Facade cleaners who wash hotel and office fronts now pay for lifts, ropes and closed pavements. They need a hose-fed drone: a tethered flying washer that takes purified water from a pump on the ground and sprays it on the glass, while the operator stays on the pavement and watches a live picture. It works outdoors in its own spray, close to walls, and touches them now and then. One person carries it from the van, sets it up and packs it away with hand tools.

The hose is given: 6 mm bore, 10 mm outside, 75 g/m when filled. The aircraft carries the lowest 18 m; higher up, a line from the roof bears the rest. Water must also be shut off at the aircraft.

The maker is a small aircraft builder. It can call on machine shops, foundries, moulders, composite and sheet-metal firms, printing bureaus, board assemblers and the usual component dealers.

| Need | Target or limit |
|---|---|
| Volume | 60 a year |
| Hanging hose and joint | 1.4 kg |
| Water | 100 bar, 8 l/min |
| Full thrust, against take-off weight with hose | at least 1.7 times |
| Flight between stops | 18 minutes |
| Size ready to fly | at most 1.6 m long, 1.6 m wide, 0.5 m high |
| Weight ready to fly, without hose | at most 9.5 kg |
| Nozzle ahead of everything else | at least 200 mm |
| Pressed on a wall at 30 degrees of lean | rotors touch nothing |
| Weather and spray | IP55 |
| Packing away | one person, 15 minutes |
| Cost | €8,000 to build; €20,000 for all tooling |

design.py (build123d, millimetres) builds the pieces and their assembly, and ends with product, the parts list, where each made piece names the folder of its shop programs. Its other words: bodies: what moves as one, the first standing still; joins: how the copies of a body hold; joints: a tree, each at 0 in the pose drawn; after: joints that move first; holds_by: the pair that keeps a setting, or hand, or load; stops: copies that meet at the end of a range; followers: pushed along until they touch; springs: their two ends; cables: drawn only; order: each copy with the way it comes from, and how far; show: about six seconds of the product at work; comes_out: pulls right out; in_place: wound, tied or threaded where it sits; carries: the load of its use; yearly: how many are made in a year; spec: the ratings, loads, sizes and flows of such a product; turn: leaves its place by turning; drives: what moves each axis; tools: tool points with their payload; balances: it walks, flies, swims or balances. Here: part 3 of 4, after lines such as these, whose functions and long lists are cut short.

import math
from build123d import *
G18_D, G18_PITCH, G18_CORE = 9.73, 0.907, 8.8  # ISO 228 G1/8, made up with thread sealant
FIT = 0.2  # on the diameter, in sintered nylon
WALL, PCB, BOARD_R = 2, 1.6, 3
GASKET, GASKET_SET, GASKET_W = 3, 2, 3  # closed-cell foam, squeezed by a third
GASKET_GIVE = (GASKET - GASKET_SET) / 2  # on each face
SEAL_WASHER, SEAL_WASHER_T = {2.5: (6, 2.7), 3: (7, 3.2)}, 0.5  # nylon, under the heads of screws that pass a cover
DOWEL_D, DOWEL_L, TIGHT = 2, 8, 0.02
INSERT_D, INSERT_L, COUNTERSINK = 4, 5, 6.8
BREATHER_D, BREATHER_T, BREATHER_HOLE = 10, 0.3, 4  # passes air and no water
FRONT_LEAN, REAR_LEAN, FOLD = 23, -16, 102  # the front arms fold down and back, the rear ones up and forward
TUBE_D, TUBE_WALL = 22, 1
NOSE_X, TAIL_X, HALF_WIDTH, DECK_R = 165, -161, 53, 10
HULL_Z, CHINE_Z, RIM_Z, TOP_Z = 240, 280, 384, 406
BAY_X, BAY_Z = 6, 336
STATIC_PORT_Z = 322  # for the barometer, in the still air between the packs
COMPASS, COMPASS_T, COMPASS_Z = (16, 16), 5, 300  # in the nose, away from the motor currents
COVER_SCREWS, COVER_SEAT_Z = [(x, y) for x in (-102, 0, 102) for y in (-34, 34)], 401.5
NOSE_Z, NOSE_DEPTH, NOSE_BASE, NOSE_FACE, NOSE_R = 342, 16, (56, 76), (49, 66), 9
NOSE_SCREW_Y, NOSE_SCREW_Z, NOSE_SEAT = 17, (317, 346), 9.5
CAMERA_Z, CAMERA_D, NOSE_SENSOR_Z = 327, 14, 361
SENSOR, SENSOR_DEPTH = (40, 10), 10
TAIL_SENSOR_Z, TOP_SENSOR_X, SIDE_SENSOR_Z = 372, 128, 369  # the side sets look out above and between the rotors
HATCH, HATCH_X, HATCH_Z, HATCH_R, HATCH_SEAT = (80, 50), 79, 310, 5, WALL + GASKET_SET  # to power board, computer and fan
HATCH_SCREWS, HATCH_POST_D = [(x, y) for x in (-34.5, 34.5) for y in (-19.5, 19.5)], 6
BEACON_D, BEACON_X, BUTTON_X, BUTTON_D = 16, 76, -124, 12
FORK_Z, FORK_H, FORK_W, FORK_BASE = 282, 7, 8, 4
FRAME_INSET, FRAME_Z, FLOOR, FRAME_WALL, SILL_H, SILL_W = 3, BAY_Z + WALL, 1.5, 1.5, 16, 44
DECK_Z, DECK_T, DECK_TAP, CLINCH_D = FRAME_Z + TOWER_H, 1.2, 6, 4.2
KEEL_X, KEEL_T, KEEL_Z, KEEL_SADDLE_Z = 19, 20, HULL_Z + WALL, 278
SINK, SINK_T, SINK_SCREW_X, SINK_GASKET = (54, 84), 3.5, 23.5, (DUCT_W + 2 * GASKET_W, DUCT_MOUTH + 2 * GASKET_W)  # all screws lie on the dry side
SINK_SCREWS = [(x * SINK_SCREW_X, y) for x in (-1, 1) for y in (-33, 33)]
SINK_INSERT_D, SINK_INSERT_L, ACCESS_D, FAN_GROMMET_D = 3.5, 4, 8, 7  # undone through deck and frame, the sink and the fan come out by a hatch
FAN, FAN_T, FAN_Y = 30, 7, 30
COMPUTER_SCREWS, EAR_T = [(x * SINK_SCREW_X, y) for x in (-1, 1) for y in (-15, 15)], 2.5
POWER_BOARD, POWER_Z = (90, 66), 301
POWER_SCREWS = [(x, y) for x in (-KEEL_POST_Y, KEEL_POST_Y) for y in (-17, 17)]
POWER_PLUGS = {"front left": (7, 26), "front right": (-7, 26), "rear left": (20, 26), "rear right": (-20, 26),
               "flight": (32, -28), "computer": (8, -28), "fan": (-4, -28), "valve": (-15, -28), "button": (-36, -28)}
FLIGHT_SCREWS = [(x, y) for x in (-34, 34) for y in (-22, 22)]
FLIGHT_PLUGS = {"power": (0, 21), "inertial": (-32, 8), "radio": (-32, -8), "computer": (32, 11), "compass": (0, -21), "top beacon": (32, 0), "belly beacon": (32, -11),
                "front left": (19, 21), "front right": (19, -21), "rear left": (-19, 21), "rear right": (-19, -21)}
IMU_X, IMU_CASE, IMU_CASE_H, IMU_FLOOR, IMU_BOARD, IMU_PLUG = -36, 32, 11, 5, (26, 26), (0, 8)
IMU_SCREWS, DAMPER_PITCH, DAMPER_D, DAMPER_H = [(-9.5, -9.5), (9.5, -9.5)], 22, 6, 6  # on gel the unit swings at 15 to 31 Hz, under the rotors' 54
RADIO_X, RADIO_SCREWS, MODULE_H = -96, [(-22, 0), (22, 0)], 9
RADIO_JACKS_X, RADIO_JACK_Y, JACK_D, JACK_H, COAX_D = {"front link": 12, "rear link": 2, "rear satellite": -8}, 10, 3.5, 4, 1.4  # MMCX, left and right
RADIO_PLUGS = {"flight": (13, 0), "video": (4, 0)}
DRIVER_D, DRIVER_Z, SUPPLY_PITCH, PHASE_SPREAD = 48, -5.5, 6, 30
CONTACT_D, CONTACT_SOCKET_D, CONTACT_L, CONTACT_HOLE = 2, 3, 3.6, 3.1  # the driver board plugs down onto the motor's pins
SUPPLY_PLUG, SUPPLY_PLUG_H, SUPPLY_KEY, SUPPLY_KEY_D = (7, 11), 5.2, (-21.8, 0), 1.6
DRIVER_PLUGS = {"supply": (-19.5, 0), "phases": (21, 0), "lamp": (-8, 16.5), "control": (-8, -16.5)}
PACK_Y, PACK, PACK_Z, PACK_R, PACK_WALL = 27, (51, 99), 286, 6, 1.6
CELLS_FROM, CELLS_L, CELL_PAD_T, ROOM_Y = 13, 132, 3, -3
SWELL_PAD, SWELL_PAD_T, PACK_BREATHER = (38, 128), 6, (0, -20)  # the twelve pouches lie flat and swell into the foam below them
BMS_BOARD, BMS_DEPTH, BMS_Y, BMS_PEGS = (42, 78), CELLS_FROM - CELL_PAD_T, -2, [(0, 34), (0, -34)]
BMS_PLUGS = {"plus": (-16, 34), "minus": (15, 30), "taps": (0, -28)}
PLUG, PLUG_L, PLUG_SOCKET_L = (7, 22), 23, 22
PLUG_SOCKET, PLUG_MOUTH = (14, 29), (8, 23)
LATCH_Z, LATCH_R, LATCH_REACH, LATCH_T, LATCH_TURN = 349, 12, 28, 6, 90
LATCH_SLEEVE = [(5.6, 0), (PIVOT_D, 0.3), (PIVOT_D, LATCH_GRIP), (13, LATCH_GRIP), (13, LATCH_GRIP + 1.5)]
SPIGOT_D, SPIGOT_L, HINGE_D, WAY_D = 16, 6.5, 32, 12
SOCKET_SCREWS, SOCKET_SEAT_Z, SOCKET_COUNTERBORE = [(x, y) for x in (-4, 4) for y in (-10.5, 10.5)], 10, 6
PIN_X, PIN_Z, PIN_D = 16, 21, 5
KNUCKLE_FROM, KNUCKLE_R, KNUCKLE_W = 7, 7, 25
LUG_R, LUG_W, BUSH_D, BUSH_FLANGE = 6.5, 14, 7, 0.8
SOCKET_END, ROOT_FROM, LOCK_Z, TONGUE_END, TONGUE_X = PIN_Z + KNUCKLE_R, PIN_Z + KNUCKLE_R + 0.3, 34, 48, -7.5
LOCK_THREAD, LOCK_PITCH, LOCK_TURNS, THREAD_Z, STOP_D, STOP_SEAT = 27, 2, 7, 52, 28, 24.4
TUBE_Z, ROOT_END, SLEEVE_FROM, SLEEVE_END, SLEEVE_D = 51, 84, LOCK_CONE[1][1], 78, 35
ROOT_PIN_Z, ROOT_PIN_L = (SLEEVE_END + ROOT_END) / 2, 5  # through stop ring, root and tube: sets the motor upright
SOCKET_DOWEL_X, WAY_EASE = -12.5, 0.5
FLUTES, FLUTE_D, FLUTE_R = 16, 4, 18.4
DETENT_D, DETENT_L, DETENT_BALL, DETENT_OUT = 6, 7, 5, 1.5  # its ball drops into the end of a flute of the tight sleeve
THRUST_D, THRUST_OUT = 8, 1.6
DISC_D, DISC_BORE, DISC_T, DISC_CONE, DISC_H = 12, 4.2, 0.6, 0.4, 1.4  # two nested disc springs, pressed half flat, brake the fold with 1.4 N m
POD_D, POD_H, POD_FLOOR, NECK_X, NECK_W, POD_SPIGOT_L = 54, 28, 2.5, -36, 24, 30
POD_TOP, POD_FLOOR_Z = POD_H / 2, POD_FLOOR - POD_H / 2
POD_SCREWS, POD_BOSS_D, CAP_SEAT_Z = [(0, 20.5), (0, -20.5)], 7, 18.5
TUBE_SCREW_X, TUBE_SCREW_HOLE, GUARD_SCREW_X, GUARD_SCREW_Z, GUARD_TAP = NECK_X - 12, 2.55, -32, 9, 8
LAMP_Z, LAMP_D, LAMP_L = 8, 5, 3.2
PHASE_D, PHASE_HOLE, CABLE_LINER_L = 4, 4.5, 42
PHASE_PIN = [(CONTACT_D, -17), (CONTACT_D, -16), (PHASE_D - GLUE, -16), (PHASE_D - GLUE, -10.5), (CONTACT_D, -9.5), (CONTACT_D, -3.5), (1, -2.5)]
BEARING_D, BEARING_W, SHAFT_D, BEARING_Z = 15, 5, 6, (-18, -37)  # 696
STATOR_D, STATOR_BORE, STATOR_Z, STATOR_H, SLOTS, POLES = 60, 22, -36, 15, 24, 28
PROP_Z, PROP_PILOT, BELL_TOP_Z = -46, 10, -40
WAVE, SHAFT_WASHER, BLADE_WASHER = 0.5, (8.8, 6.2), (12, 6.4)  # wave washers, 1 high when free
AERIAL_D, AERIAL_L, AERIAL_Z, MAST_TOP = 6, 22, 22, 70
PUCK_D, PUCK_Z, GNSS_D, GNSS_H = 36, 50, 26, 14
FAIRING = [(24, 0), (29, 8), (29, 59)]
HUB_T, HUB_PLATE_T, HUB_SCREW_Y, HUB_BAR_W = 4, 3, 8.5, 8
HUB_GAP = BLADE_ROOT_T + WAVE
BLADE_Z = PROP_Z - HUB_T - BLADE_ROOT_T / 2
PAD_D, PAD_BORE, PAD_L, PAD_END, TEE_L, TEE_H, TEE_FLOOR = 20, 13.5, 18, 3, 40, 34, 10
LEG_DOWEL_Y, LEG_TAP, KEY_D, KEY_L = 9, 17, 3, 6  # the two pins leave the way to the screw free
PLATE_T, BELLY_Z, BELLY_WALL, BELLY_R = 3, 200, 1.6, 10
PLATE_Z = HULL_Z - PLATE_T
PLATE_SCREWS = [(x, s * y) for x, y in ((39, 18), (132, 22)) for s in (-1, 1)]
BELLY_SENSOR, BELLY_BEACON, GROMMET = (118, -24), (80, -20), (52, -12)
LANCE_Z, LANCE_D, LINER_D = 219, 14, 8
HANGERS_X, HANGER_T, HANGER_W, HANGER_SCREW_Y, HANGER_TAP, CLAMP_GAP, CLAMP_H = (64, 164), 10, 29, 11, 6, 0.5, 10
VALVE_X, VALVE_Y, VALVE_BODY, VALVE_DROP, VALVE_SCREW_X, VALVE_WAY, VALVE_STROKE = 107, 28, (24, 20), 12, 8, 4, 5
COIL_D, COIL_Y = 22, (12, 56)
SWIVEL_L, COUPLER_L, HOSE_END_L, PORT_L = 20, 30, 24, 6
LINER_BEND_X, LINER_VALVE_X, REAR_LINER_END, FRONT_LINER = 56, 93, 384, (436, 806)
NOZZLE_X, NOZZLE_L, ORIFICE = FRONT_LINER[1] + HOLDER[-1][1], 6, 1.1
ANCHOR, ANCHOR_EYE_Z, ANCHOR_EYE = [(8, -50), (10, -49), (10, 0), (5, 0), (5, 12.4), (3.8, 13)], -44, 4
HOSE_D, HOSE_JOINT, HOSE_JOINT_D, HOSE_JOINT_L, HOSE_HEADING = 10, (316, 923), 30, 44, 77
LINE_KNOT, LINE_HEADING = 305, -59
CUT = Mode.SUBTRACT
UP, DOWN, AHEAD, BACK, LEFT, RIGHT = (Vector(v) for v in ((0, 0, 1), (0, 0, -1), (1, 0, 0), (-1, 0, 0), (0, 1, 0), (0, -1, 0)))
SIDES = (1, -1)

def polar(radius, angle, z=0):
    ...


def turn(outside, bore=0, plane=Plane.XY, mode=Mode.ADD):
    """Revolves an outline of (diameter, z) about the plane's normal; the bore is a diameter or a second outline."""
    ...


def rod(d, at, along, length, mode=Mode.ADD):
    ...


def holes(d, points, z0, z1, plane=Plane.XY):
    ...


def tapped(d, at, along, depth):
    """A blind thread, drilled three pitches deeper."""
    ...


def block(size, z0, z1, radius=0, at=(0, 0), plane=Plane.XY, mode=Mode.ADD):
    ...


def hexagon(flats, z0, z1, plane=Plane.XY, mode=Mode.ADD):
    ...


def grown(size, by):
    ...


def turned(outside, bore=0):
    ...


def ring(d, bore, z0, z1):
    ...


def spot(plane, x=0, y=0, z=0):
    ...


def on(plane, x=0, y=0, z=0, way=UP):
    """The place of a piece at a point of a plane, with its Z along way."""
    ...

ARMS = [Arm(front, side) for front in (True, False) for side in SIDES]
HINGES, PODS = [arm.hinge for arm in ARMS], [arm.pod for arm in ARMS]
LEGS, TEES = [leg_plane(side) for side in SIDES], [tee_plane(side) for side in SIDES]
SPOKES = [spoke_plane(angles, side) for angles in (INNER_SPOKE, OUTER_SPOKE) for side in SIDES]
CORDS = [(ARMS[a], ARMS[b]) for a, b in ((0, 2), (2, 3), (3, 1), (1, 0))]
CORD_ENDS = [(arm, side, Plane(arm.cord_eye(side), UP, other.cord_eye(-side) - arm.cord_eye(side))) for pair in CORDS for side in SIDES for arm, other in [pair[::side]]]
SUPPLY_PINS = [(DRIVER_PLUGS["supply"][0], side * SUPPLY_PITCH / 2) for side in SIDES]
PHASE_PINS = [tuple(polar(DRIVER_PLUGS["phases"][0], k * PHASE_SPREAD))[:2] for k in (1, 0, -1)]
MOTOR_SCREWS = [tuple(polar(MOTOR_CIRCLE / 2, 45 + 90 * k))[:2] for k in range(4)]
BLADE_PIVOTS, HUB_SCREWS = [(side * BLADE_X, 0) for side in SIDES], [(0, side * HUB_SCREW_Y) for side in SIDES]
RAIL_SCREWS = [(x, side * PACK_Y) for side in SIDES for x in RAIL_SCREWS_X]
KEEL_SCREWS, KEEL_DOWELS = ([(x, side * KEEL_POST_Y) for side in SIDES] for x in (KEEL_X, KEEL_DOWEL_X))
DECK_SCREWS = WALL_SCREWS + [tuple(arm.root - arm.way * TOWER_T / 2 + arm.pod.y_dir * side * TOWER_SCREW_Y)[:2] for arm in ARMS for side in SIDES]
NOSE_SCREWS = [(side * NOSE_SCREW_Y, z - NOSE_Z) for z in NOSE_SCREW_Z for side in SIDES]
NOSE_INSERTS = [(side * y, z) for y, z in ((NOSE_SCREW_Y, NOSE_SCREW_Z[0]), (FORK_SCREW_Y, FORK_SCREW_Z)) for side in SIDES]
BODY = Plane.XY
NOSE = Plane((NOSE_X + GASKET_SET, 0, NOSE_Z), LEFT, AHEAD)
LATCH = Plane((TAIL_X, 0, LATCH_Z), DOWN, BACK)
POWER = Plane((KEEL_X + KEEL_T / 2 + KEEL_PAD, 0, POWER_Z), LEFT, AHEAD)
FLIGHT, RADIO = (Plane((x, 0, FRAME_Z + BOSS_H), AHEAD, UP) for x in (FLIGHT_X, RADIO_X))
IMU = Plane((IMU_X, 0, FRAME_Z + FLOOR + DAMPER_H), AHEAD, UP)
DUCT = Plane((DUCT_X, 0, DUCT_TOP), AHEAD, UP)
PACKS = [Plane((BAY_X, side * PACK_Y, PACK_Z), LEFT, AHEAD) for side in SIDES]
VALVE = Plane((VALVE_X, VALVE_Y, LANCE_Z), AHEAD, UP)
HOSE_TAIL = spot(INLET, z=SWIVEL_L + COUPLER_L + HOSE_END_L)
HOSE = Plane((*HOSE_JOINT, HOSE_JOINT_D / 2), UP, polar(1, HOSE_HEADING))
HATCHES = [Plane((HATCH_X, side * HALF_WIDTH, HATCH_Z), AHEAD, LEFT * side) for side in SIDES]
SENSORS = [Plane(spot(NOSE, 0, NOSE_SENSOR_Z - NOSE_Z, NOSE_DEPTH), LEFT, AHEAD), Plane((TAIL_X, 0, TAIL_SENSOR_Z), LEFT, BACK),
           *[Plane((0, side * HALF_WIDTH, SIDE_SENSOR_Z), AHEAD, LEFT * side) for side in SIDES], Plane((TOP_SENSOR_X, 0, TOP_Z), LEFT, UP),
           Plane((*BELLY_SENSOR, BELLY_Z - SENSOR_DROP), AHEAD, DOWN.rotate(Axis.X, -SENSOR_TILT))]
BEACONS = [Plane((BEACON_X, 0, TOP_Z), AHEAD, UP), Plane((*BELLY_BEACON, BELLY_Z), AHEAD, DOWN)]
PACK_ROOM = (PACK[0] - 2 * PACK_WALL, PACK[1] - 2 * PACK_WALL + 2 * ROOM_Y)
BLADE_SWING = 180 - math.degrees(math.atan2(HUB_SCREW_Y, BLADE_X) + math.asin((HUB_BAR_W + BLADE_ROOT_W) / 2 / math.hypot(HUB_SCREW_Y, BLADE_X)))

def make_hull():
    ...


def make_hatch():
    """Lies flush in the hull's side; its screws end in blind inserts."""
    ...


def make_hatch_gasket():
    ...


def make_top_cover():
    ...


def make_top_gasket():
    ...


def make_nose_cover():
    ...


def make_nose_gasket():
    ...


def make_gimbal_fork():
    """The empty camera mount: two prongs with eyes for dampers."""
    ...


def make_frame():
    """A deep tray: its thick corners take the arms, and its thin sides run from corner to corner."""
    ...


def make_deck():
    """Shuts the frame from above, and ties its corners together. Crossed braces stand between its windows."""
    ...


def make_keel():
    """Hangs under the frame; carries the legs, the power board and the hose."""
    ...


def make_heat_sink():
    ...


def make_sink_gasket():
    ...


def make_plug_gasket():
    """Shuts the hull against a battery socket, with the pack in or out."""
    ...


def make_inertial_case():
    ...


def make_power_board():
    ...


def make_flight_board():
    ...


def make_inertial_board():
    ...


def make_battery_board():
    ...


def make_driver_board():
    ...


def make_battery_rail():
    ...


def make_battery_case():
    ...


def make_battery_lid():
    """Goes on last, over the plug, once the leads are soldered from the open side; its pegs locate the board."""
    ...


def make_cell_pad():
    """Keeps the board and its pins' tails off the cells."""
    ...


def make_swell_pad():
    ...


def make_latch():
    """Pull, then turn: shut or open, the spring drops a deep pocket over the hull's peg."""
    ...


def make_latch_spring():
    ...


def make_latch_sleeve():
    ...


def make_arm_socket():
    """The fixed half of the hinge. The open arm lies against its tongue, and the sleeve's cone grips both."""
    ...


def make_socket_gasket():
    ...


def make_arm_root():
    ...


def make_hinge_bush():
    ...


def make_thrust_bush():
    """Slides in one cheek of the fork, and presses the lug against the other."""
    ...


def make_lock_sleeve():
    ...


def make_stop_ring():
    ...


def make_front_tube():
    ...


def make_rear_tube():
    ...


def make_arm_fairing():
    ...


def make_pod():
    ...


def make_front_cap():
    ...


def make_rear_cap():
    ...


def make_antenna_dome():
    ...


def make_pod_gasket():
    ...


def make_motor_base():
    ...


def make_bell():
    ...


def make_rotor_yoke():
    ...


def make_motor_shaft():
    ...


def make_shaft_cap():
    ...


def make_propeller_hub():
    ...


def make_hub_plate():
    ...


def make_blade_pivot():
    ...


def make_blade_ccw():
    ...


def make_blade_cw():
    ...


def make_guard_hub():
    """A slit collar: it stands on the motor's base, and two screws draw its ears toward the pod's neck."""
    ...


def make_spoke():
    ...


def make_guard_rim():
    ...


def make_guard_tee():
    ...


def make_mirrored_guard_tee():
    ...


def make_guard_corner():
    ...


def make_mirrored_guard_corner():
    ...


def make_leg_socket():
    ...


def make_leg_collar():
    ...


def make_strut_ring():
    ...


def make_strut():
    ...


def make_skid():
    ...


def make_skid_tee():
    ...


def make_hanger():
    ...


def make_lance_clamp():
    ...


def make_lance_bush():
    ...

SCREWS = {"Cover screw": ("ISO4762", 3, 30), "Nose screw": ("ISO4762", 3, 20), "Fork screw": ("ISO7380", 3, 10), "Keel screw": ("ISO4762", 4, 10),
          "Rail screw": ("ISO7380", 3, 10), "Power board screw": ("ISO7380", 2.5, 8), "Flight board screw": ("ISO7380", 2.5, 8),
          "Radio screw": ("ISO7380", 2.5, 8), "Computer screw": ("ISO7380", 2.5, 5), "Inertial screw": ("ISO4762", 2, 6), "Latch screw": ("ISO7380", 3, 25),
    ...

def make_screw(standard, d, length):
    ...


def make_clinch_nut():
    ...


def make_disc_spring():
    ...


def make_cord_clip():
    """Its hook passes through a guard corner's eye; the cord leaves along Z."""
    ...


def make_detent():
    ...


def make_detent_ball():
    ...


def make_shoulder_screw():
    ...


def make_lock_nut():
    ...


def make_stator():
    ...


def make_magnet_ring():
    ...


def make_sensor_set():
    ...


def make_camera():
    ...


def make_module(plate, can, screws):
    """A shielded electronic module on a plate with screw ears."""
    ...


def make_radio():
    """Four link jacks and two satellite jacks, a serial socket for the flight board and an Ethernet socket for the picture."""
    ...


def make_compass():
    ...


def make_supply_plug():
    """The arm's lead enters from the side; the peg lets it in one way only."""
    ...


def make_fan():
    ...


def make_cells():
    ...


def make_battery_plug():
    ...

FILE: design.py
def make_battery_socket():
    with BuildPart() as socket:
        block(PLUG_SOCKET, -PLUG_SOCKET_L, 0, 2)
        block(grown(PLUG, 2 * FIT), -PLUG_SOCKET_L, 12 - PLUG_SOCKET_L, 1.5, mode=CUT)
    return socket.part


def make_valve():
    """An angle valve: G1/8 inlet below, compression outlet for 8 mm tube behind, coil to the left."""
    with BuildPart() as valve:
        block(VALVE_BODY, -VALVE_DROP, PLATE_Z - LANCE_Z, 2)
        hexagon(14, -24, 0, Plane.YZ)
        turn([(12, 0), (12, COIL_Y[0]), (COIL_D, COIL_Y[0]), (COIL_D, COIL_Y[1] - 8), (14, COIL_Y[1] - 5), (12, COIL_Y[1])], plane=Plane.ZX)
        rod(G18_D, (0, 0, -VALVE_DROP), UP, PORT_L + 1.5, CUT)
        rod(VALVE_WAY, (0, 0, 0), DOWN, VALVE_DROP, CUT)
        rod(VALVE_WAY, (0, 0, 0), BACK, 24, CUT)
        rod(LINER_D, (LINER_VALVE_X - VALVE_X, 0, 0), BACK, 24, CUT)
        rod(7, (0, -VALVE_STROKE / 2, 0), LEFT, 30 + VALVE_STROKE, CUT)
        for side in SIDES:
            tapped(3, (side * VALVE_SCREW_X, 0, PLATE_Z - LANCE_Z), DOWN, HANGER_TAP)
    return valve.part


def make_swivel():
    with BuildPart() as swivel:
        turn([(G18_D, -PORT_L), (G18_D, 0), (13, 0), (13, 7), (16, 7), (16, SWIVEL_L - 7)])
        hexagon(14, 0, 6)
        hexagon(14, SWIVEL_L - 7, SWIVEL_L)
        holes(5, [(0, 0)], -PORT_L, SWIVEL_L)
        holes(G18_D, [(0, 0)], SWIVEL_L - PORT_L - 1.5, SWIVEL_L)
    return swivel.part


def make_quick_coupling():
    with BuildPart() as coupling:
        turn([(G18_D, -PORT_L), (G18_D, 0), (13, 0), (13, 10), (19, 11), (19, COUPLER_L - 1), (17, COUPLER_L)])
        hexagon(14, 0, 8)
        turn([(5, -PORT_L), (5, 14), (9, 14), (9, COUPLER_L)], mode=CUT)
    return coupling.part


def make_hose_plug():
    return turned([(8, -16), (9, -15), (9, 0), (13, 0), (13, HOSE_END_L - 1), (12, HOSE_END_L)], 5)


def make_hose_joint():
    end = HOSE_JOINT_L / 2
    return turned([(14, -end), (16, -10), (HOSE_JOINT_D, -8), (HOSE_JOINT_D, 8), (16, 10), (14, end)], 6)


def make_nozzle():
    with BuildPart() as nozzle:
        turn([(G18_D, -PORT_L), (G18_D, 0), (10, 0), (10, NOZZLE_L)])
        hexagon(12, 0, 4)
        turn([(5, -PORT_L), (5, 1), (ORIFICE, 3), (ORIFICE, NOZZLE_L)], mode=CUT)
        block((1.6, 12), NOZZLE_L - 1.2, NOZZLE_L, mode=CUT)
    return nozzle.part


def make_beacon():
    return turned([(BEACON_D, -7), (BEACON_D, 0), (20, 0), (20, 1.5), (15, 4), (8, 5)])


def make_button():
    return turned([(BUTTON_D, -14), (BUTTON_D, 0), (16, 0), (15, 1.5), (10, 1.5), (9, 2.5)])


def make_lamp():
    return turned([(5.8, 0), (5.8, 1), (LAMP_D, 1), (LAMP_D, LAMP_L)])


def make_cable_liner():
    return ring(WAY_D, WAY_D - 2, 0, CABLE_LINER_L)


def make_fan_grommet():
    return turned([(FAN_GROMMET_D, 0.5 - SINK_T), (FAN_GROMMET_D, 0), (10, 0), (10, 1.5)], 1.5)


def make_grommet():
    return turned([(WAY_D, -WALL - PLATE_T), (WAY_D, 0), (15, 0), (15, 1.5)], 9.5)


# ---------------------------------------------------------------- how it goes together

def copies(name, count=1, group=0):
    """The names of the copies in one of several equal groups."""
    return [f"{name}-{group * count + k + 1}" for k in range(count)]


def put(names, way=None, travel=30):
    return {"put": [names] if isinstance(names, str) else names, **({} if way is None else {"from": way, "travel": travel})}


def built(name, steps, way, travel):
    return [{"group": name, "steps": steps}, put("@" + name, way, travel)]


def arm_names(k):
    """The copies whose names depend on the arm: tube, cap and blades."""
    end = "Front" if ARMS[k].front else "Rear"
    return f"{end} tube-{k % 2 + 1}", f"{end} cap-{k % 2 + 1}", copies("Blade CCW" if ARMS[k].spin > 0 else "Blade CW", 2, k // 2)


def grommets(k):
    """Those in the arm's socket and root."""
    return [f"Grommet-{2 + k + place * len(ARMS)}" for place in range(2)]


def rim_fittings(k):
    """In the order of the spokes."""
    return [f"{name}-{k + 1}" for name in ("Guard tee", "Mirrored guard tee", "Guard corner", "Mirrored guard corner")]


def arm_bodies(k, arm):
    n, (tube, cap, blades) = k + 1, arm_names(k)
    own = ["Arm fairing"] if arm.front else ["Antenna dome", "Satellite antenna"]
    fixed = {"Arm root": 1, "Hinge bush": 2, "Stop ring": 1, "Pod": 1, "Tube screw": 1, "Lamp": 1, "Motor base": 1, "Stator": 1, "Bearing outer": 2,
             "Motor screw": 4, "Driver board": 1, "Cable liner": 1, "Phase pin": 3, "Contact socket": 5, "Supply plug": 1, "Cap washer": 2, "Root pin": 1, "Detent": 1,
             "Pod gasket": 1, "Radio antenna": 1, "Cap screw": 2, "Guard hub": 1, "Guard screw": 2, "Spoke": 4, "Guard rim": 1}
    clips = [f"Cord clip-{j + 1}" for j, (owner, *_) in enumerate(CORD_ENDS) if owner is arm]
    turning = {"Bell": 1, "Motor shaft": 1, "Rotor yoke": 1, "Magnet ring": 1, "Bearing inner": 2, "Shaft cap": 1, "Shaft screw": 1, "Propeller hub": 1,
               "Hub plate": 1, "Blade pivot": 2, "Blade washer": 2, "Blade nut": 2, "Hub screw": 2, "Shaft washer": 1}
    return {f"{arm.name} arm": [tube, cap, *grommets(k)[1:], *rim_fittings(k), *clips, *[f"{name}-{k % 2 + 1}" for name in own],
                                *[c for name, count in fixed.items() for c in copies(name, count, k)]],
            f"{arm.name} sleeve": [f"Lock sleeve-{n}"],
            f"{arm.name} ball": [f"Detent ball-{n}"],
            f"{arm.name} rotor": [c for name, count in turning.items() for c in copies(name, count, k)],
            **{f"{arm.name} blade {j + 1}": [name] for j, name in enumerate(blades)}}


def arm_joins(k, arm):
    n, (tube, cap, _) = k + 1, arm_names(k)
    spokes, fittings = copies("Spoke", 4, k), rim_fittings(k)
    pressed = [(f"Socket dowel-{n}", f"Arm socket-{n}"), (f"Motor shaft-{n}", f"Bell-{n}"), (f"Detent-{n}", f"Arm root-{n}"), (f"Root pin-{n}", f"Stop ring-{n}"),
               *[(c, f"Motor shaft-{n}") for c in copies("Bearing inner", 2, k)],  # the upper ring is a close sliding fit, kept by its balls
               *zip(grommets(k), (f"Arm socket-{n}", f"Arm root-{n}")), *[(c, f"Propeller hub-{n}") for c in copies("Blade pivot", 2, k)],
               *[(f"Supply plug-{n}", c) for c in copies("Contact socket", 5, k)[:2]]]  # the sockets' springs grip its pins
    glued = [*[(c, f"{seat}-{n}") for name, count, seat in (("Hinge bush", 2, "Arm root"), ("Bearing outer", 2, "Motor base"), ("Phase pin", 3, "Motor base"))
               for c in copies(name, count, k)],
             (tube, f"Arm root-{n}"), (f"Stop ring-{n}", f"Arm root-{n}"), (tube, f"Pod-{n}"), (f"Lamp-{n}", f"Pod-{n}"),
             (f"Stator-{n}", f"Motor base-{n}"), (f"Magnet ring-{n}", f"Rotor yoke-{n}"), (f"Rotor yoke-{n}", f"Bell-{n}"),
             (f"Cable liner-{n}", f"Pod-{n}"),
             (f"Radio antenna-{n}", cap), *[(c, f"Guard hub-{n}") for c in spokes], *zip(spokes, fittings), *[(c, f"Guard rim-{n}") for c in fittings],
             *([(f"Arm fairing-{n}", tube)] if arm.front else [(f"{name}-{k % 2 + 1}", cap) for name in ("Antenna dome", "Satellite antenna")])]
    return [*[[*pair, "press"] for pair in pressed], *[[*pair, "glue"] for pair in glued],
            *[[c, f"Driver board-{n}", "solder"] for c in copies("Contact socket", 5, k)]]


def arm_joints(k, arm):
    body, rotor, unlocked = f"{arm.name} arm", f"{arm.name} rotor", 360 * LOCK_TURNS
    # The sleeve locks the open arm, and the disc springs keep an unlocked one where it is left. For transport the packs come out and the guards off first.
    before = {} if arm.front else {f"{ARMS[k - 2].name} lock": unlocked, f"{ARMS[k - 2].name} fold": FOLD}
    return [{"name": f"{arm.name} fold", "type": "hinge", "on": "body", "moves": body, "at": spot(arm.hinge, PIN_X, 0, PIN_Z), "axis": arm.hinge.y_dir,
             "range": [0, FOLD], "after": {**before, f"{arm.name} lock": unlocked}, "holds_by": [f"Lock sleeve-{k + 1}", f"Arm socket-{k + 1}"]},
            {"name": f"{arm.name} lock", "type": "screw", "on": body, "moves": f"{arm.name} sleeve", "at": spot(arm.hinge, z=THREAD_Z), "axis": arm.way,
             "pitch": LOCK_PITCH, "range": [0, unlocked], "holds_by": [f"Detent ball-{k + 1}", f"Lock sleeve-{k + 1}"]},
            {"name": f"{arm.name} detent", "type": "slide", "on": body, "moves": f"{arm.name} ball", "at": spot(arm.hinge, FLUTE_R, 0, LOCK_Z), "axis": -arm.way,
             "range": [0, DETENT_OUT]},
            {"name": rotor, "type": "hinge", "on": body, "moves": rotor, "at": spot(arm.pod, z=STATOR_Z + STATOR_H), "axis": UP * arm.spin},
            *[{"name": f"{arm.name} blade {j + 1}", "type": "hinge", "on": rotor, "moves": f"{arm.name} blade {j + 1}", "at": spot(arm.pod, *pivot, BLADE_Z),
               "axis": UP * arm.spin, "range": [-BLADE_SWING, BLADE_SWING], "holds_by": [copies("Blade washer", 2, k)[j], arm_names(k)[2][j]]}
              for j, pivot in enumerate(BLADE_PIVOTS)]]


def socket_steps(k, arm):
    n = k + 1
    return [*built(f"socket {n}", [put(f"Arm socket-{n}"), put([f"Socket gasket-{n}", f"Socket dowel-{n}", grommets(k)[0]], -arm.way, 20)], arm.way, 30),
            put(copies("Socket screw", 4, k), arm.way, 60)]


def arm_steps(k, arm):
    n, (tube, cap, blades), across = k + 1, arm_names(k), arm.hinge.y_dir
    spokes = [spot(arm.pod, *spoke.z_dir) - arm.pod.origin for spoke in SPOKES]
    fittings = rim_fittings(k)
    rotor = [put(f"Bell-{n}"), put(f"Motor shaft-{n}", UP), *built(f"yoke {n}", [put(f"Rotor yoke-{n}"), put(f"Magnet ring-{n}", DOWN)], UP, 30)]
    upper, lower = (list(rings) for rings in zip(copies("Bearing outer", 2, k), copies("Bearing inner", 2, k)))
    motor = [put(f"Motor base-{n}"), put(copies("Phase pin", 3, k), UP), put(lower, DOWN), put(f"Stator-{n}", DOWN), *built(f"rotor {n}", rotor, DOWN, 30), put(upper, UP),
             *[put(f"{name}-{n}", UP) for name in ("Shaft washer", "Shaft cap", "Shaft screw")]]
    guard = [put(f"Guard hub-{n}"), *[put(c, way) for names in (copies("Spoke", 4, k), fittings) for c, way in zip(names, spokes)], put(f"Guard rim-{n}", arm.way, 200)]
    antennas = [put(cap), put(f"Radio antenna-{n}", DOWN, 50), *([] if arm.front else [put(f"{name}-{k % 2 + 1}", UP) for name in ("Satellite antenna", "Antenna dome")])]
    propeller = [put(f"Propeller hub-{n}"), put(copies("Blade pivot", 2, k), UP), put(blades, DOWN), put(copies("Blade washer", 2, k), DOWN),
                 put(f"Hub plate-{n}", DOWN), put(copies("Blade nut", 2, k), DOWN)]
    whole = [put(f"Arm root-{n}"), *[put(c, across * side) for c, side in zip(copies("Hinge bush", 2, k), SIDES)],
             put([f"Detent-{n}", f"Detent ball-{n}"], arm.way, 60), put(f"Lock sleeve-{n}", arm.way, 55), put([f"Stop ring-{n}", grommets(k)[1]], arm.way, 45),
             put(tube, arm.way, 40), put(f"Root pin-{n}", across), *([put(f"Arm fairing-{n}", arm.way, 70)] if arm.front else []),
             *built(f"pod {n}", [put(f"Pod-{n}"), put(f"Cable liner-{n}", -arm.way, 45)], arm.way, 40), put(f"Tube screw-{n}", UP),
             *built(f"motor {n}", motor, DOWN, 30), put(copies("Motor screw", 4, k), UP, 40),
             *built(f"driver {n}", [put(f"Driver board-{n}"), put(copies("Contact socket", 5, k), UP)], UP, 30), put(f"Supply plug-{n}", UP),
             {"put": [f"Lamp-{n}"], "path": [arm.way * -8, UP * 20]}, put(f"Pod gasket-{n}", UP),
             *built(f"cap {n}", antennas, UP, 40), *[{"put": [c], "path": [UP * 12, arm.pod.y_dir * side * 20]} for c, side in zip(copies("Cap washer", 2, k), SIDES)],
             put(copies("Cap screw", 2, k), UP, 90),
             *built(f"guard {n}", guard, UP, 90), *[put(c, arm.pod.y_dir * side, 15) for c, side in zip(copies("Guard screw", 2, k), SIDES)],
             *built(f"propeller {n}", propeller, DOWN, 30), put(copies("Hub screw", 2, k), DOWN)]
    return [*built(f"arm {n}", whole, arm.way, 60), put(f"Hinge pin-{n}", -across, 40),
            *[put(c, across, 20) for c in (f"Thrust bush-{n}", *copies("Hinge spring", 2, k), f"Hinge nut-{n}")]]


def leg_steps(k, leg):
    n, out, skid = k + 1, leg.z_dir, TEES[k].x_dir
    whole = [put(f"Strut-{n}"), put(f"Strut ring-{n}", -out, 60), put(f"Leg collar-{n}", out, 230), put(f"Skid tee-{n}", out, 40), put(f"Skid-{n}", skid, 240),
             *[put(c, skid * side) for c, side in zip(copies("Skid pad", 2, k), SIDES)]]
    socket = [put(f"Leg socket-{n}"), put(f"Leg dowel-{n}", -out), *[put(c, leg.x_dir * side) for c, side in zip(copies("Leg pin", 2, k), SIDES)]]
    return [*built(f"leg socket {n}", socket, out, 50), put(f"Leg screw-{n}", out, 95), *built(f"leg {n}", whole, out, 60)]

def battery_steps(k):
    n = k + 1
    pack = [put(f"Battery case-{n}"), *built(f"stack {n}", [put(f"Cells-{n}"), put(f"Swell pad-{n}", DOWN), put(f"Cell pad-{n}", AHEAD)], AHEAD, 160),
            *built(f"monitor {n}", [put(f"Battery board-{n}"), put(f"Battery plug-{n}", AHEAD)], AHEAD, 30), put(f"Battery lid-{n}", AHEAD), put(f"Breather-{n + 1}", AHEAD)]
    return built(f"battery {n}", pack, BACK, 200)


def hatch_steps(k):
    n, out = k + 1, HATCHES[k].z_dir
    return [put(f"Hatch gasket-{n}", out), put(f"Hatch-{n}", out, 20), put(copies("Hatch screw", 4, k), out, 20)]


def body_steps():
    power = [put("Power board-1"), put(copies("Battery socket", 2), BACK), put(copies("Plug gasket", 2), BACK)]
    chassis = [put("Frame-1"), *built("keel", [put("Keel-1"), put(copies("Keel dowel", 2), UP)], DOWN, 30), put(copies("Keel screw", 2), UP, 50),
               *built("power unit", power, AHEAD, 160), put(copies("Power board screw", 4), AHEAD)]
    inertial = [put("Inertial case-1"), put("Inertial board-1", UP), put(copies("Inertial screw", 2), UP)]
    nose = [put("Nose cover-1"), put("Pilot camera-1", BACK), put("Sensor set-1", AHEAD)]
    top = [put("Top cover-1"), put(["Sensor set-5", "Beacon-1", "Power button-1"], UP)]
    washers = copies("Cover washer", 10)
    return [put("Hull-1"), *[put(copies("Insert", 4, k), way) for k, way in enumerate((DOWN, AHEAD, LEFT, RIGHT))],
            put(copies("Sink insert", 4), UP, 110), put("Breather-1", AHEAD), put("Compass-1", BACK),
            put(["Grommet-1", "Fan-1", "Sink gasket-1"], UP, 160), put("Heat sink-1", UP, 130), put("Fan grommet-1", UP, 110),
            put(copies("Sink screw", 4), UP, 110), put("Vision computer-1", UP, 110), put(copies("Computer screw", 4), UP, 110),
            *built("chassis", chassis, UP, 160), put(copies("Battery rail", 2), DOWN, 110), put(copies("Rail screw", 6), UP, 60),
            *[step for k, arm in enumerate(ARMS) for step in socket_steps(k, arm)],
            put(["Flight board-1", "Radio-1", *copies("Damper", 4)], UP, 60), put(copies("Flight board screw", 4) + copies("Radio screw", 2), UP, 60),
            *built("inertial unit", inertial, UP, 60), *[put(f"Sensor set-{k + 1}", SENSORS[k].z_dir) for k in (1, 2, 3)],
            put("Nose gasket-1", AHEAD), *built("nose", nose, AHEAD, 30), put(washers[6:], AHEAD), put(copies("Nose screw", 4), AHEAD),
            put("Gimbal fork-1", AHEAD), put(copies("Fork screw", 2), AHEAD, 80),
            *[step for k, arm in enumerate(ARMS) for step in arm_steps(k, arm)],
            *built("deck", [put("Deck-1"), put(copies("Deck nut", 6), DOWN)], UP, 30), put(copies("Deck screw", len(DECK_SCREWS)), UP),
            *hatch_steps(0), *hatch_steps(1), put("Top gasket-1", UP, 60), *built("top", top, UP, 60), put(washers[:6], UP), put(copies("Cover screw", 6), UP, 60)]


def kit_steps():
    inlet = [put(["Valve-1", "Valve plunger-1"]), put("Swivel-1", DOWN), put("Quick coupling-1", DOWN)]  # tightened on the bench; the cover passes over them
    plate = [put("Belly plate-1"), put(copies("Hanger", 2), DOWN), *built("valve", inlet, DOWN, 30), put(copies("Hanger screw", 6), UP)]
    rear = [put("Rear liner-1"), put("Lance bush-1", AHEAD, 340), put("Rear lance tube-1", AHEAD, 340),
            put("Lance ferrule-1", AHEAD, 60), put("Union body-1", AHEAD)]  # the ferrule lies pushed back until the weld is made
    front = [put("Front liner-1"), put("Union nipple-1", BACK, 60), put("Union nut-1", AHEAD, 420), put("Front lance tube-1", AHEAD, 380),
             put("Lance bush-2", AHEAD, 60), put("Nozzle holder-1", AHEAD), put("Splash cone-1", AHEAD, 80), put("Union seal-1", BACK), put("Nozzle-1", AHEAD)]
    cover = [put("Belly cover-1"), put("Sensor set-6", SENSORS[5].z_dir), put("Beacon-2", DOWN)]
    return [*built("belly", plate, DOWN, 30), put([*copies("Plate screw", 4), "Hose anchor-1"], DOWN),
            {"group": "rear lance", "steps": rear}, {"put": ["@rear lance"], "path": [BACK * 12, DOWN * 60]},
            put(copies("Lance clamp", 2), DOWN), put(copies("Clamp screw", 4), DOWN), *built("belly cover", cover, DOWN, 60), put(copies("Belly screw", 4), DOWN, 50),
            *built("front lance", front, AHEAD, 40), put("Hose plug-1", DOWN), put("Hose joint-1", UP)]


# ---------------------------------------------------------------- cables

def cable(d, finish, *stations):
    """Each station is a body, a point, and the way in which the cable runs there."""
    return {"d": d, "finish": finish, "through": [[body, Vector(point), Vector(way).normalized()] for body, point, way in stations]}


def wire(d, *stations, body="body", plane=BODY):
    """A lead within one body, in the coordinates of a plane."""
    return cable(d, "black rubber", *[(body, spot(plane, *point), spot(plane, *way) - plane.origin) for point, way in stations])


def plug(plane, plugs, name):
    return spot(plane, *plugs[name], PCB)


def radio_port(x, y):
    return spot(RADIO, x, y, MODULE_H + JACK_H)


def arm_cables(arm):
    """The fold draws 25 mm through the socket; a bight or wave of each lead in the body gives it."""
    body, s, top = f"{arm.name} arm", arm.side, DRIVER_Z + PCB

    def through_arm(d, route, aside, lift, end):
        off = arm.pod.y_dir * aside + UP * lift
        return cable(d, "black rubber", *[("body", *station) for station in route], *[("body", spot(arm.hinge, z=z) + off, arm.way) for z in (-SPIGOT_L - 2, PIN_Z)],
                     (body, spot(arm.hinge, z=TUBE_Z) + off, arm.way), (body, spot(arm.pod, -POD_D / 2, aside, lift), arm.way),
                     *[(body, spot(arm.pod, *point), spot(arm.pod, *way) - arm.pod.origin) for point, way in end])

    def in_pod(d, *stations):
        return wire(d, *stations, body=body, plane=arm.pod)

    def coax(jack, route, aside, end):
        """From a jack of the radio, unbroken, to its antenna."""
        start = radio_port(RADIO_JACKS_X[jack], s * RADIO_JACK_Y), (1, s * 0.5, 0.5)
        return through_arm(COAX_D, [start, *route], aside, 2.4, [((-19.5, aside, 9), UP), ((-15, aside, 15), AHEAD), *end])

    if arm.front:
        supply = [((55, s * 7, 327), AHEAD), ((86, s * 13, 306), AHEAD), ((110, s * 11, 336), UP), ((124, s * 15, 357), (1, s * 0.8, 0.2))]
        control = [((84, s * 28, 366), (1, s, 0)), ((98, s * 36, 367), AHEAD), ((120, s * 14, 365), AHEAD)]
        antennas = [coax("front link", [((-56, s * 22, 374), AHEAD), ((40, s * 26, 374), AHEAD), ((86, s * 40, 372), AHEAD), ((114, s * 8, 370), AHEAD)], -s * 2.6,
                         [((0, 0, AERIAL_Z), UP)])]
    else:
        supply = [((55, s * 20, 327), AHEAD), ((73, s * 34, 340), (0, s * 0.7, 1)), ((54, s * 39, 359), BACK), ((-6, s * 38, 358), BACK), ((-44, s * 16, 366), BACK),
                  ((-74, s * 37, 358), BACK), ((-112, s * 19, 358), BACK)]
        control = [((16, s * 26, 364), BACK), ((-12, s * 28, 366), BACK), ((-44, s * 10, 371), BACK), ((-74, s * 36, 364), BACK), ((-112, s * 17, 364), BACK)]
        antennas = [coax(jack, [((x, s * 22, z), LEFT * s), ((x - 12, s * 30, z), BACK), ((-120, s * 22, z - 2), BACK)], s * aside, end)
                    for jack, x, z, aside, end in (("rear link", -70, 368, -2.6, [((0, 0, AERIAL_Z), UP)]),
                                                   ("rear satellite", -80, 370, 2.6, [((-7, 0, AERIAL_Z), UP), ((-7, 0, PUCK_Z), UP)]))]
    return [through_arm(5, [(plug(POWER, POWER_PLUGS, arm.name), AHEAD), *supply], 0, -1.4, [((DRIVER_PLUGS["supply"][0] - SUPPLY_PLUG[0] / 2, 0, -1.4), AHEAD)]),
            through_arm(2, [(plug(FLIGHT, FLIGHT_PLUGS, arm.name), UP), *control], 0, 3, [((-19, -7, 5), (0.3, -1, 0)), ((*DRIVER_PLUGS["control"], top), DOWN)]),
            *antennas,
            *[in_pod(3.5, ((x, y, PHASE_PIN[0][1]), DOWN), ((x, y, STATOR_Z + STATOR_H + 2.5), DOWN)) for x, y in PHASE_PINS],  # the windings' sleeved ends
            in_pod(1.5, ((*DRIVER_PLUGS["lamp"], top), UP), ((2, 12, LAMP_Z), (1, -0.5, 0)), ((POD_D / 2 - LAMP_L, 0, LAMP_Z), AHEAD))]


def body_cables():
    def port(x, y):
        return spot(DUCT, x, y, SINK_T + MODULE_H)

    def back_of(plane, depth=SENSOR_DEPTH):
        return spot(plane, z=-depth), plane.z_dir

    def power(name):
        return plug(POWER, POWER_PLUGS, name), AHEAD

    def flight(name):
        return plug(FLIGHT, FLIGHT_PLUGS, name), UP

    def grommet(angle):
        return [(Vector(GROMMET) + polar(1.8, angle, z), DOWN) for z in (KEEL_Z + 4, PLATE_Z - 1)]

    def service_loop(x, y, way):
        """Lies on the deck, so that the top cover lifts 100 mm before its plugs are pulled."""
        return [((x + 25 * way, y, 388), AHEAD * way), ((x + 70 * way, y / 2 + math.copysign(1, y), 388), (0, -y, 0)), ((x + 35 * way, y / 8, 388), BACK * way)]

    return [wire(3, power("flight"), ((56, 34, 296), UP), ((64, 36, 346), UP), ((58, 28.5, 359), (-0.8, -1, 0)), (flight("power")[0], DOWN)),
            wire(3, power("computer"), ((55, 6, 292), UP), ((70, 5, 310), AHEAD), (port(-10, 5), DOWN)),
            wire(1.5, power("fan"), ((58, 22, 292), UP), ((78, FAN_Y - 4, 302), AHEAD), (spot(DUCT, 0, FAN_Y, SINK_T + 2), DOWN), (spot(DUCT, 0, FAN_Y), DOWN)),
            wire(2.5, power("valve"), *grommet(90), ((58, -19, 227), (1, -0.7, 0)), ((86, -4, 230), (1, 1, 0)), (spot(VALVE, -6, -VALVE_BODY[1] / 2, 12), LEFT)),
            wire(2, power("button"), ((54, -36, 296), UP), ((62, -32, 338), UP), ((44, -30, 368), BACK), ((10, -14, 379), (-1, 0, 0.8)), ((-30, -18, 386), BACK),
                 ((-100, -18, 386), BACK), ((-108, -11, 386), LEFT), ((-70, -4, 386), AHEAD), ((-60, 4, 386), LEFT), ((-110, 6, 383), BACK), ((BUTTON_X, 0, TOP_Z - 14), UP)),
            wire(2.5, flight("inertial"), ((-8, 8, 366), BACK), (spot(IMU, *IMU_PLUG, IMU_FLOOR + PCB), DOWN)),  # eight loose, limp strands, which don't bridge the dampers
            wire(2.5, flight("radio"), ((0, -6, 366), BACK), ((-70, -3, 368), BACK), (radio_port(*RADIO_PLUGS["flight"]), DOWN)),
            wire(3, (port(4, 2), UP), ((105, 2, 345), UP), ((86, 3, 371), BACK), ((-78, 2, 373), BACK), (radio_port(*RADIO_PLUGS["video"]), DOWN)),
            wire(2.5, flight("computer"), ((92, 8.5, 356), (1, -0.3, 0)), ((100, 6, 347), DOWN), (port(-3, 5), DOWN)),
            wire(2, flight("compass"), ((70, -14, 362), AHEAD), ((100, -15, 345), DOWN), ((126, -22, 312), (1, 0, -0.6)), ((NOSE_X - WALL - COMPASS_T, 0, COMPASS_Z), AHEAD)),
            wire(2, flight("top beacon"), ((86, -3, 378), UP), *service_loop(BEACON_X, -22, -1), back_of(BEACONS[0], 7)),
            wire(2, flight("belly beacon"), ((92, -8.5, 356), (1, 0.3, 0)), ((99, -6, 346), DOWN), ((75, -2, 314), (-1, 0, -0.5)), ((56, -8, 280), DOWN), *grommet(330),
                 ((64, -20, 224), (1, 0, -0.4)), back_of(BEACONS[1], 7)),
            wire(2.5, (port(11, 4), UP), ((150, 0, CAMERA_Z), AHEAD), (spot(NOSE, 0, CAMERA_Z - NOSE_Z, NOSE_DEPTH - WALL - 10), AHEAD)),
            wire(2.5, (port(11, 0), UP), ((121, 0, 342), UP), ((146, 0, NOSE_SENSOR_Z), AHEAD), back_of(SENSORS[0])),
            wire(2.5, (port(4, -2), UP), ((109, -2, 348), UP), ((86, -7, 374), BACK), ((-100, -5, 374), BACK), back_of(SENSORS[1])),
            *[wire(2.5, (port(7, side * 6), UP), ((103, side * 6, 345), UP), ((84, side * 14, 370), BACK), ((22, side * 18, 369), BACK), back_of(plane))
              for side, plane in zip(SIDES, SENSORS[2:4])],
            wire(2.5, (port(11, -4), UP), ((116, -3, 342), UP), ((118, 2, 378), UP), *service_loop(TOP_SENSOR_X, 22, -1), back_of(SENSORS[4])),
            wire(2.5, (port(-10, -6), UP), ((68, -8, 308), BACK), ((55, -16, 290), DOWN), *grommet(210), ((62, -18, 225), (1, -0.4, 0)), ((100, -20, 226), AHEAD),
                 back_of(SENSORS[5]))]


def battery_cables(k):
    return [wire(d, ((x, y + BMS_Y, -CELLS_FROM), UP), ((x, y + BMS_Y, -BMS_DEPTH), UP), body=f"battery {k + 1}", plane=PACKS[k])
            for d, (x, y) in zip((4, 4, 3), BMS_PLUGS.values())]


def outside_lines():
    """The cords between the guards, the hose, the lanyard that catches it if its coupling opens, and the red safety line."""
    def ground(along, d):
        point = spot(HOSE, z=along)
        return Vector(point.X, point.Y, d / 2)

    cords = [cable(1, "grey plastic", *[(f"{arm.name} arm", arm.cord_eye(side), b.cord_eye(-1) - a.cord_eye(1)) for arm, side in zip((a, b), SIDES)])
             for a, b in CORDS]  # unclipped before folding
    away = polar(1, LINE_HEADING)
    return [*cords,
            cable(HOSE_D, "white rubber", ("body", HOSE_TAIL, DOWN), ("body", ground(-760, 90), HOSE.z_dir + DOWN * 0.2), ("body", ground(-400, HOSE_D), HOSE.z_dir),
                  ("body", spot(HOSE, z=-HOSE_JOINT_L / 2), HOSE.z_dir)),
            cable(HOSE_D, "white rubber", ("body", spot(HOSE, z=HOSE_JOINT_L / 2), HOSE.z_dir), ("body", ground(LINE_KNOT, HOSE_D), HOSE.z_dir),
                  ("body", ground(LINE_KNOT + 120, HOSE_D), HOSE.z_dir)),
            cable(5, "#c8324b plastic", ("body", ground(LINE_KNOT, 5), away), ("body", ground(LINE_KNOT, 5) + away * 800, away)),
            cable(2, "grey plastic", ("body", (KEEL_X, 0, PLATE_Z + ANCHOR_EYE_Z), AHEAD), ("body", HOSE_TAIL + Vector(-6.5, 0, 12), (1, 0.3, -0.8)))]


if __name__ == "__main__":
    screw = {name: make_screw(*size) for name, size in SCREWS.items()}
    seal_washer = {d: ring(*size, 0, SEAL_WASHER_T) for d, size in SEAL_WASHER.items()}
    blade_washer, shaft_washer = (ring(*size, 0, WAVE + 0.2) for size in (BLADE_WASHER, SHAFT_WASHER))
    dowel, insert = ring(DOWEL_D, 0, 0, DOWEL_L), ring(INSERT_D, 3, -INSERT_L, 0)
    hatch, hatch_gasket, plug_gasket, cable_liner = make_hatch(), make_hatch_gasket(), make_plug_gasket(), make_cable_liner()
    sensor, beacon, damper, rail = make_sensor_set(), make_beacon(), ring(DAMPER_D, 0, 0, DAMPER_H), make_battery_rail()
    sink_insert, clinch_nut, breather = ring(SINK_INSERT_D, 2.5, -SINK_INSERT_L, 0), make_clinch_nut(), ring(BREATHER_D, 0, 0, BREATHER_T)
    phase_pin, contact_socket, supply_plug = turned(PHASE_PIN), ring(CONTACT_SOCKET_D, CONTACT_D, -CONTACT_L, 0), make_supply_plug()
    case, lid, cells, monitor = make_battery_case(), make_battery_lid(), make_cells(), make_battery_board()
    pack_plug, pack_socket, cell_pad, swell_pad, grommet = make_battery_plug(), make_battery_socket(), make_cell_pad(), make_swell_pad(), make_grommet()
    socket, socket_gasket, root, sleeve = make_arm_socket(), make_socket_gasket(), make_arm_root(), make_lock_sleeve()
    detent, detent_ball, root_pin = make_detent(), make_detent_ball(), ring(DOWEL_D, 0, 0, ROOT_PIN_L)
    thrust_bush, disc_spring = make_thrust_bush(), make_disc_spring()
    pin, bush, lock_nut = make_shoulder_screw(), make_hinge_bush(), make_lock_nut()
    front_tube, rear_tube, fairing = make_front_tube(), make_rear_tube(), make_arm_fairing()
    pod, pod_gasket, driver, lamp, front_cap, rear_cap = make_pod(), make_pod_gasket(), make_driver_board(), make_lamp(), make_front_cap(), make_rear_cap()
    dome, aerial, gnss = make_antenna_dome(), ring(AERIAL_D, 0, 0, AERIAL_L), ring(GNSS_D, 0, 0, GNSS_H)
    base, stator, magnets, yoke, bell = make_motor_base(), make_stator(), make_magnet_ring(), make_rotor_yoke(), make_bell()
    shaft, shaft_cap, outer_ring, inner_ring = make_motor_shaft(), make_shaft_cap(), ring(BEARING_D, 9.4, 0, BEARING_W), ring(8.9, SHAFT_D, 0, BEARING_W)
    hub, hub_plate, pivot, blade_ccw, blade_cw = make_propeller_hub(), make_hub_plate(), make_blade_pivot(), make_blade_ccw(), make_blade_cw()
    guard_hub, spoke, rim, guard_tee, guard_corner = make_guard_hub(), make_spoke(), make_guard_rim(), make_guard_tee(), make_guard_corner()
    mirrored_tee, mirrored_corner, cord_clip = make_mirrored_guard_tee(), make_mirrored_guard_corner(), make_cord_clip()
    leg_socket, leg_collar, strut_ring, strut, skid, skid_tee = make_leg_socket(), make_leg_collar(), make_strut_ring(), make_strut(), make_skid(), make_skid_tee()
    stop_ring, leg_pin = make_stop_ring(), ring(KEY_D, 0, 0, KEY_L)
    pad = turned([(18, PAD_END - PAD_L), (PAD_D, PAD_END - PAD_L + 3), (PAD_D, 1), (16, PAD_END)], [(PAD_BORE, PAD_END - PAD_L), (PAD_BORE, 0), (0, 0), (0, PAD_END)])
    hanger, lance_clamp, lance_bush = make_hanger(), make_lance_clamp(), make_lance_bush()
    under_hub = PROP_Z - HUB_T - HUB_GAP

    assembly = Compound(children=[
        Location() * make_hull(),  # Hull-1
        Location() * make_top_cover(),  # Top cover-1
        on(BODY, z=RIM_Z - GASKET_GIVE) * make_top_gasket(),  # Top gasket-1
        *[on(BODY, *p, COVER_SEAT_Z) * seal_washer[3] for p in COVER_SCREWS],  # Cover washer
        *[on(NOSE, *p, NOSE_SEAT) * seal_washer[3] for p in NOSE_SCREWS],  # Cover washer
        *[on(BODY, *p, COVER_SEAT_Z + SEAL_WASHER_T) * screw["Cover screw"] for p in COVER_SCREWS],  # Cover screw
        on(NOSE) * make_nose_cover(),  # Nose cover-1
        on(NOSE, z=-GASKET_SET - GASKET_GIVE) * make_nose_gasket(),  # Nose gasket-1
        *[on(NOSE, *p, NOSE_SEAT + SEAL_WASHER_T) * screw["Nose screw"] for p in NOSE_SCREWS],  # Nose screw
        on(BODY, NOSE_X, 0, FORK_Z) * make_gimbal_fork(),  # Gimbal fork-1
        *[on(Plane.YZ, *p, NOSE_X + FORK_BASE) * screw["Fork screw"] for p in NOSE_INSERTS[2:]],  # Fork screw
        *[on(BODY, *p, HULL_Z, DOWN) * insert for p in PLATE_SCREWS],  # Insert
        *[on(Plane.YZ, *p, NOSE_X) * insert for p in NOSE_INSERTS],  # Insert
        *[on(h, *p, -HATCH_SEAT) * insert for h in HATCHES for p in HATCH_SCREWS],  # Insert
        *[on(h) * hatch for h in HATCHES],  # Hatch
        *[on(h, z=-HATCH_SEAT - GASKET_GIVE) * hatch_gasket for h in HATCHES],  # Hatch gasket
        *[on(h, *p) * screw["Hatch screw"] for h in HATCHES for p in HATCH_SCREWS],  # Hatch screw
        Location() * make_frame(),  # Frame-1
        on(BODY, z=DECK_Z) * make_deck(),  # Deck-1
        *[on(BODY, *p, DECK_Z, DOWN) * clinch_nut for p in COVER_SCREWS],  # Deck nut
        *[on(BODY, *p, DECK_Z + DECK_T) * screw["Deck screw"] for p in DECK_SCREWS],  # Deck screw
        Location() * make_keel(),  # Keel-1
        *[on(BODY, *p, FRAME_Z - DOWEL_L / 2) * dowel for p in KEEL_DOWELS],  # Keel dowel
        *[on(BODY, *p, FRAME_Z + FLOOR) * screw["Keel screw"] for p in KEEL_SCREWS],  # Keel screw
        on(POWER) * make_power_board(),  # Power board-1
        *[on(POWER, *p, PCB) * screw["Power board screw"] for p in POWER_SCREWS],  # Power board screw
        *[on(POWER, side * PACK_Y) * pack_socket for side in SIDES],  # Battery socket
        *[on(Plane.YZ, side * PACK_Y, POWER_Z, BAY_X + WALL) * plug_gasket for side in SIDES],  # Plug gasket
        on(FLIGHT) * make_flight_board(),  # Flight board-1
        *[on(FLIGHT, *p, PCB) * screw["Flight board screw"] for p in FLIGHT_SCREWS],  # Flight board screw
        on(IMU) * make_inertial_case(),  # Inertial case-1
        on(IMU, z=IMU_FLOOR) * make_inertial_board(),  # Inertial board-1
        *[on(IMU, *p, IMU_FLOOR + PCB) * screw["Inertial screw"] for p in IMU_SCREWS],  # Inertial screw
        *[on(IMU, z=-DAMPER_H) * place * damper for place in GridLocations(DAMPER_PITCH, DAMPER_PITCH, 2, 2)],  # Damper
        on(Plane.YZ, 0, COMPASS_Z, NOSE_X - WALL) * make_compass(),  # Compass-1
        on(Plane.YZ, 0, STATIC_PORT_Z, BAY_X + WALL) * breather,  # Breather-1
        on(RADIO) * make_radio(),  # Radio-1
        *[on(RADIO, *p, EAR_T) * screw["Radio screw"] for p in RADIO_SCREWS],  # Radio screw
        on(DUCT, z=-GASKET_SET - GASKET_GIVE) * make_sink_gasket(),  # Sink gasket-1
        on(DUCT) * make_heat_sink(),  # Heat sink-1
        *[on(DUCT, *p) * sink_insert for p in SINK_SCREWS],  # Sink insert
        *[on(DUCT, *p, SINK_T) * screw["Sink screw"] for p in SINK_SCREWS],  # Sink screw
        on(DUCT, 0, FAN_Y, SINK_T) * make_fan_grommet(),  # Fan grommet-1
        on(DUCT, 0, FAN_Y, -FAN / 2, LEFT) * make_fan(),  # Fan-1
        on(DUCT, z=SINK_T) * make_module((SINK[0], 38), (28, 36), COMPUTER_SCREWS),  # Vision computer-1
        *[on(DUCT, *p, SINK_T + EAR_T) * screw["Computer screw"] for p in COMPUTER_SCREWS],  # Computer screw
        *[on(plane) * sensor for plane in SENSORS],  # Sensor set
        *[on(plane) * beacon for plane in BEACONS],  # Beacon
        on(NOSE, 0, CAMERA_Z - NOSE_Z, NOSE_DEPTH - WALL) * make_camera(),  # Pilot camera-1
        on(BODY, BUTTON_X, 0, TOP_Z) * make_button(),  # Power button-1
        on(BODY, *GROMMET, KEEL_Z) * grommet,  # Grommet-1
        *[on(h, z=-SPIGOT_L, way=DOWN) * grommet for h in HINGES],  # Grommet
        *[on(h, z=TUBE_Z) * grommet for h in HINGES],  # Grommet
        *[on(p, NECK_X - POD_SPIGOT_L - 0.5, way=AHEAD) * cable_liner for p in PODS],  # Cable liner
        *[on(p, *q) * phase_pin for p in PODS for q in PHASE_PINS],  # Phase pin
        *[on(p, *q, DRIVER_Z + PCB) * contact_socket for p in PODS for q in SUPPLY_PINS + PHASE_PINS],  # Contact socket
        *[on(p, z=DRIVER_Z + PCB) * supply_plug for p in PODS],  # Supply plug

        *[on(BODY, 0, side * PACK_Y, BAY_Z) * rail for side in SIDES],  # Battery rail
        *[on(BODY, *p, FRAME_Z + FLOOR) * screw["Rail screw"] for p in RAIL_SCREWS],  # Rail screw
        *[on(pack) * case for pack in PACKS],  # Battery case
        *[on(pack) * lid for pack in PACKS],  # Battery lid
        *[on(pack) * cells for pack in PACKS],  # Cells
        *[on(pack, 0, BMS_Y, -CELLS_FROM) * cell_pad for pack in PACKS],  # Cell pad
        *[on(pack, 0, BMS_Y, -BMS_DEPTH) * monitor for pack in PACKS],  # Battery board
        *[on(pack, 0, POWER_Z - PACK_Z, PCB - BMS_DEPTH) * pack_plug for pack in PACKS],  # Battery plug
        *[on(pack, 0, ROOM_Y - PACK_ROOM[1] / 2, -CELLS_FROM - CELLS_L / 2, LEFT) * swell_pad for pack in PACKS],  # Swell pad
        *[on(pack, *PACK_BREATHER, -3 * BREATHER_T) * breather for pack in PACKS],  # Breather
        on(LATCH) * make_latch(),  # Latch-1
        on(LATCH, z=LATCH_T) * make_latch_spring(),  # Latch spring-1
        on(LATCH, z=-FRAME_INSET) * make_latch_sleeve(),  # Latch sleeve-1
        on(LATCH, z=LATCH_SLEEVE[-1][1] - FRAME_INSET) * screw["Latch screw"],  # Latch screw-1

        *[on(h) * socket for h in HINGES],  # Arm socket
        *[on(h, *p, SOCKET_SEAT_Z) * screw["Socket screw"] for h in HINGES for p in SOCKET_SCREWS],  # Socket screw
        *[on(h, z=FRAME_INSET - GASKET_GIVE) * socket_gasket for h in HINGES],  # Socket gasket
        *[on(h, SOCKET_DOWEL_X, 0, -DOWEL_L / 2) * dowel for h in HINGES],  # Socket dowel
        *[on(h) * root for h in HINGES],  # Arm root
        *[on(h, PIN_X, side * LUG_W / 2, PIN_Z, RIGHT * side) * bush for h in HINGES for side in SIDES],  # Hinge bush
        *[on(h, PIN_X, 0, PIN_Z, LEFT) * pin for h in HINGES],  # Hinge pin
        *[on(h, PIN_X, KNUCKLE_W / 2 + THRUST_OUT, PIN_Z, RIGHT) * thrust_bush for h in HINGES],  # Thrust bush
        *[on(h, PIN_X, KNUCKLE_W / 2 + THRUST_OUT + z, PIN_Z, LEFT) * disc_spring for h in HINGES for z in (0, DISC_T)],  # Hinge spring
        *[on(h, PIN_X, KNUCKLE_W / 2 + THRUST_OUT + DISC_H, PIN_Z, LEFT) * lock_nut for h in HINGES],  # Hinge nut
        *[on(h, FLUTE_R, 0, LOCK_Z) * detent for h in HINGES],  # Detent
        *[on(h, FLUTE_R, 0, LOCK_Z + DETENT_OUT - DETENT_BALL / 2) * detent_ball for h in HINGES],  # Detent ball
        *[on(h, 0, STOP_D / 2 - 0.1, ROOT_PIN_Z, RIGHT) * root_pin for h in HINGES],  # Root pin
        *[on(h) * sleeve for h in HINGES],  # Lock sleeve
        *[on(h) * stop_ring for h in HINGES],  # Stop ring
        *[on(p, way=AHEAD) * front_tube for p in PODS[:2]],  # Front tube
        *[on(p, way=AHEAD) * rear_tube for p in PODS[2:]],  # Rear tube
        *[on(p, NECK_X - FAIRING[-1][1], way=AHEAD) * fairing for p in PODS[:2]],  # Arm fairing
        *[on(p) * pod for p in PODS],  # Pod
        *[on(p, TUBE_SCREW_X, 0, TUBE_D / 2) * screw["Tube screw"] for p in PODS],  # Tube screw
        *[on(p, z=DRIVER_Z) * driver for p in PODS],  # Driver board
        *[on(p, POD_D / 2 - LAMP_L, 0, LAMP_Z, AHEAD) * lamp for p in PODS],  # Lamp
        *[on(p, z=POD_TOP - GASKET_GIVE) * pod_gasket for p in PODS],  # Pod gasket
        *[on(p) * front_cap for p in PODS[:2]],  # Front cap
        *[on(p) * rear_cap for p in PODS[2:]],  # Rear cap
        *[on(p) * dome for p in PODS[2:]],  # Antenna dome
        *[on(p, z=PUCK_Z) * gnss for p in PODS[2:]],  # Satellite antenna
        *[on(p, z=AERIAL_Z) * aerial for p in PODS],  # Radio antenna
        *[on(p, *q, CAP_SEAT_Z) * seal_washer[2.5] for p in PODS for q in POD_SCREWS],  # Cap washer
        *[on(p, *q, CAP_SEAT_Z + SEAL_WASHER_T) * screw["Cap screw"] for p in PODS for q in POD_SCREWS],  # Cap screw

        *[on(p) * base for p in PODS],  # Motor base
        *[on(p, *q, POD_FLOOR_Z) * screw["Motor screw"] for p in PODS for q in MOTOR_SCREWS],  # Motor screw
        *[on(p) * stator for p in PODS],  # Stator
        *[on(p, z=z) * outer_ring for p in PODS for z in BEARING_Z],  # Bearing outer
        *[on(p, z=z) * inner_ring for p in PODS for z in BEARING_Z],  # Bearing inner
        *[on(p) * bell for p in PODS],  # Bell
        *[on(p) * yoke for p in PODS],  # Rotor yoke
        *[on(p) * magnets for p in PODS],  # Magnet ring
        *[on(p) * shaft for p in PODS],  # Motor shaft
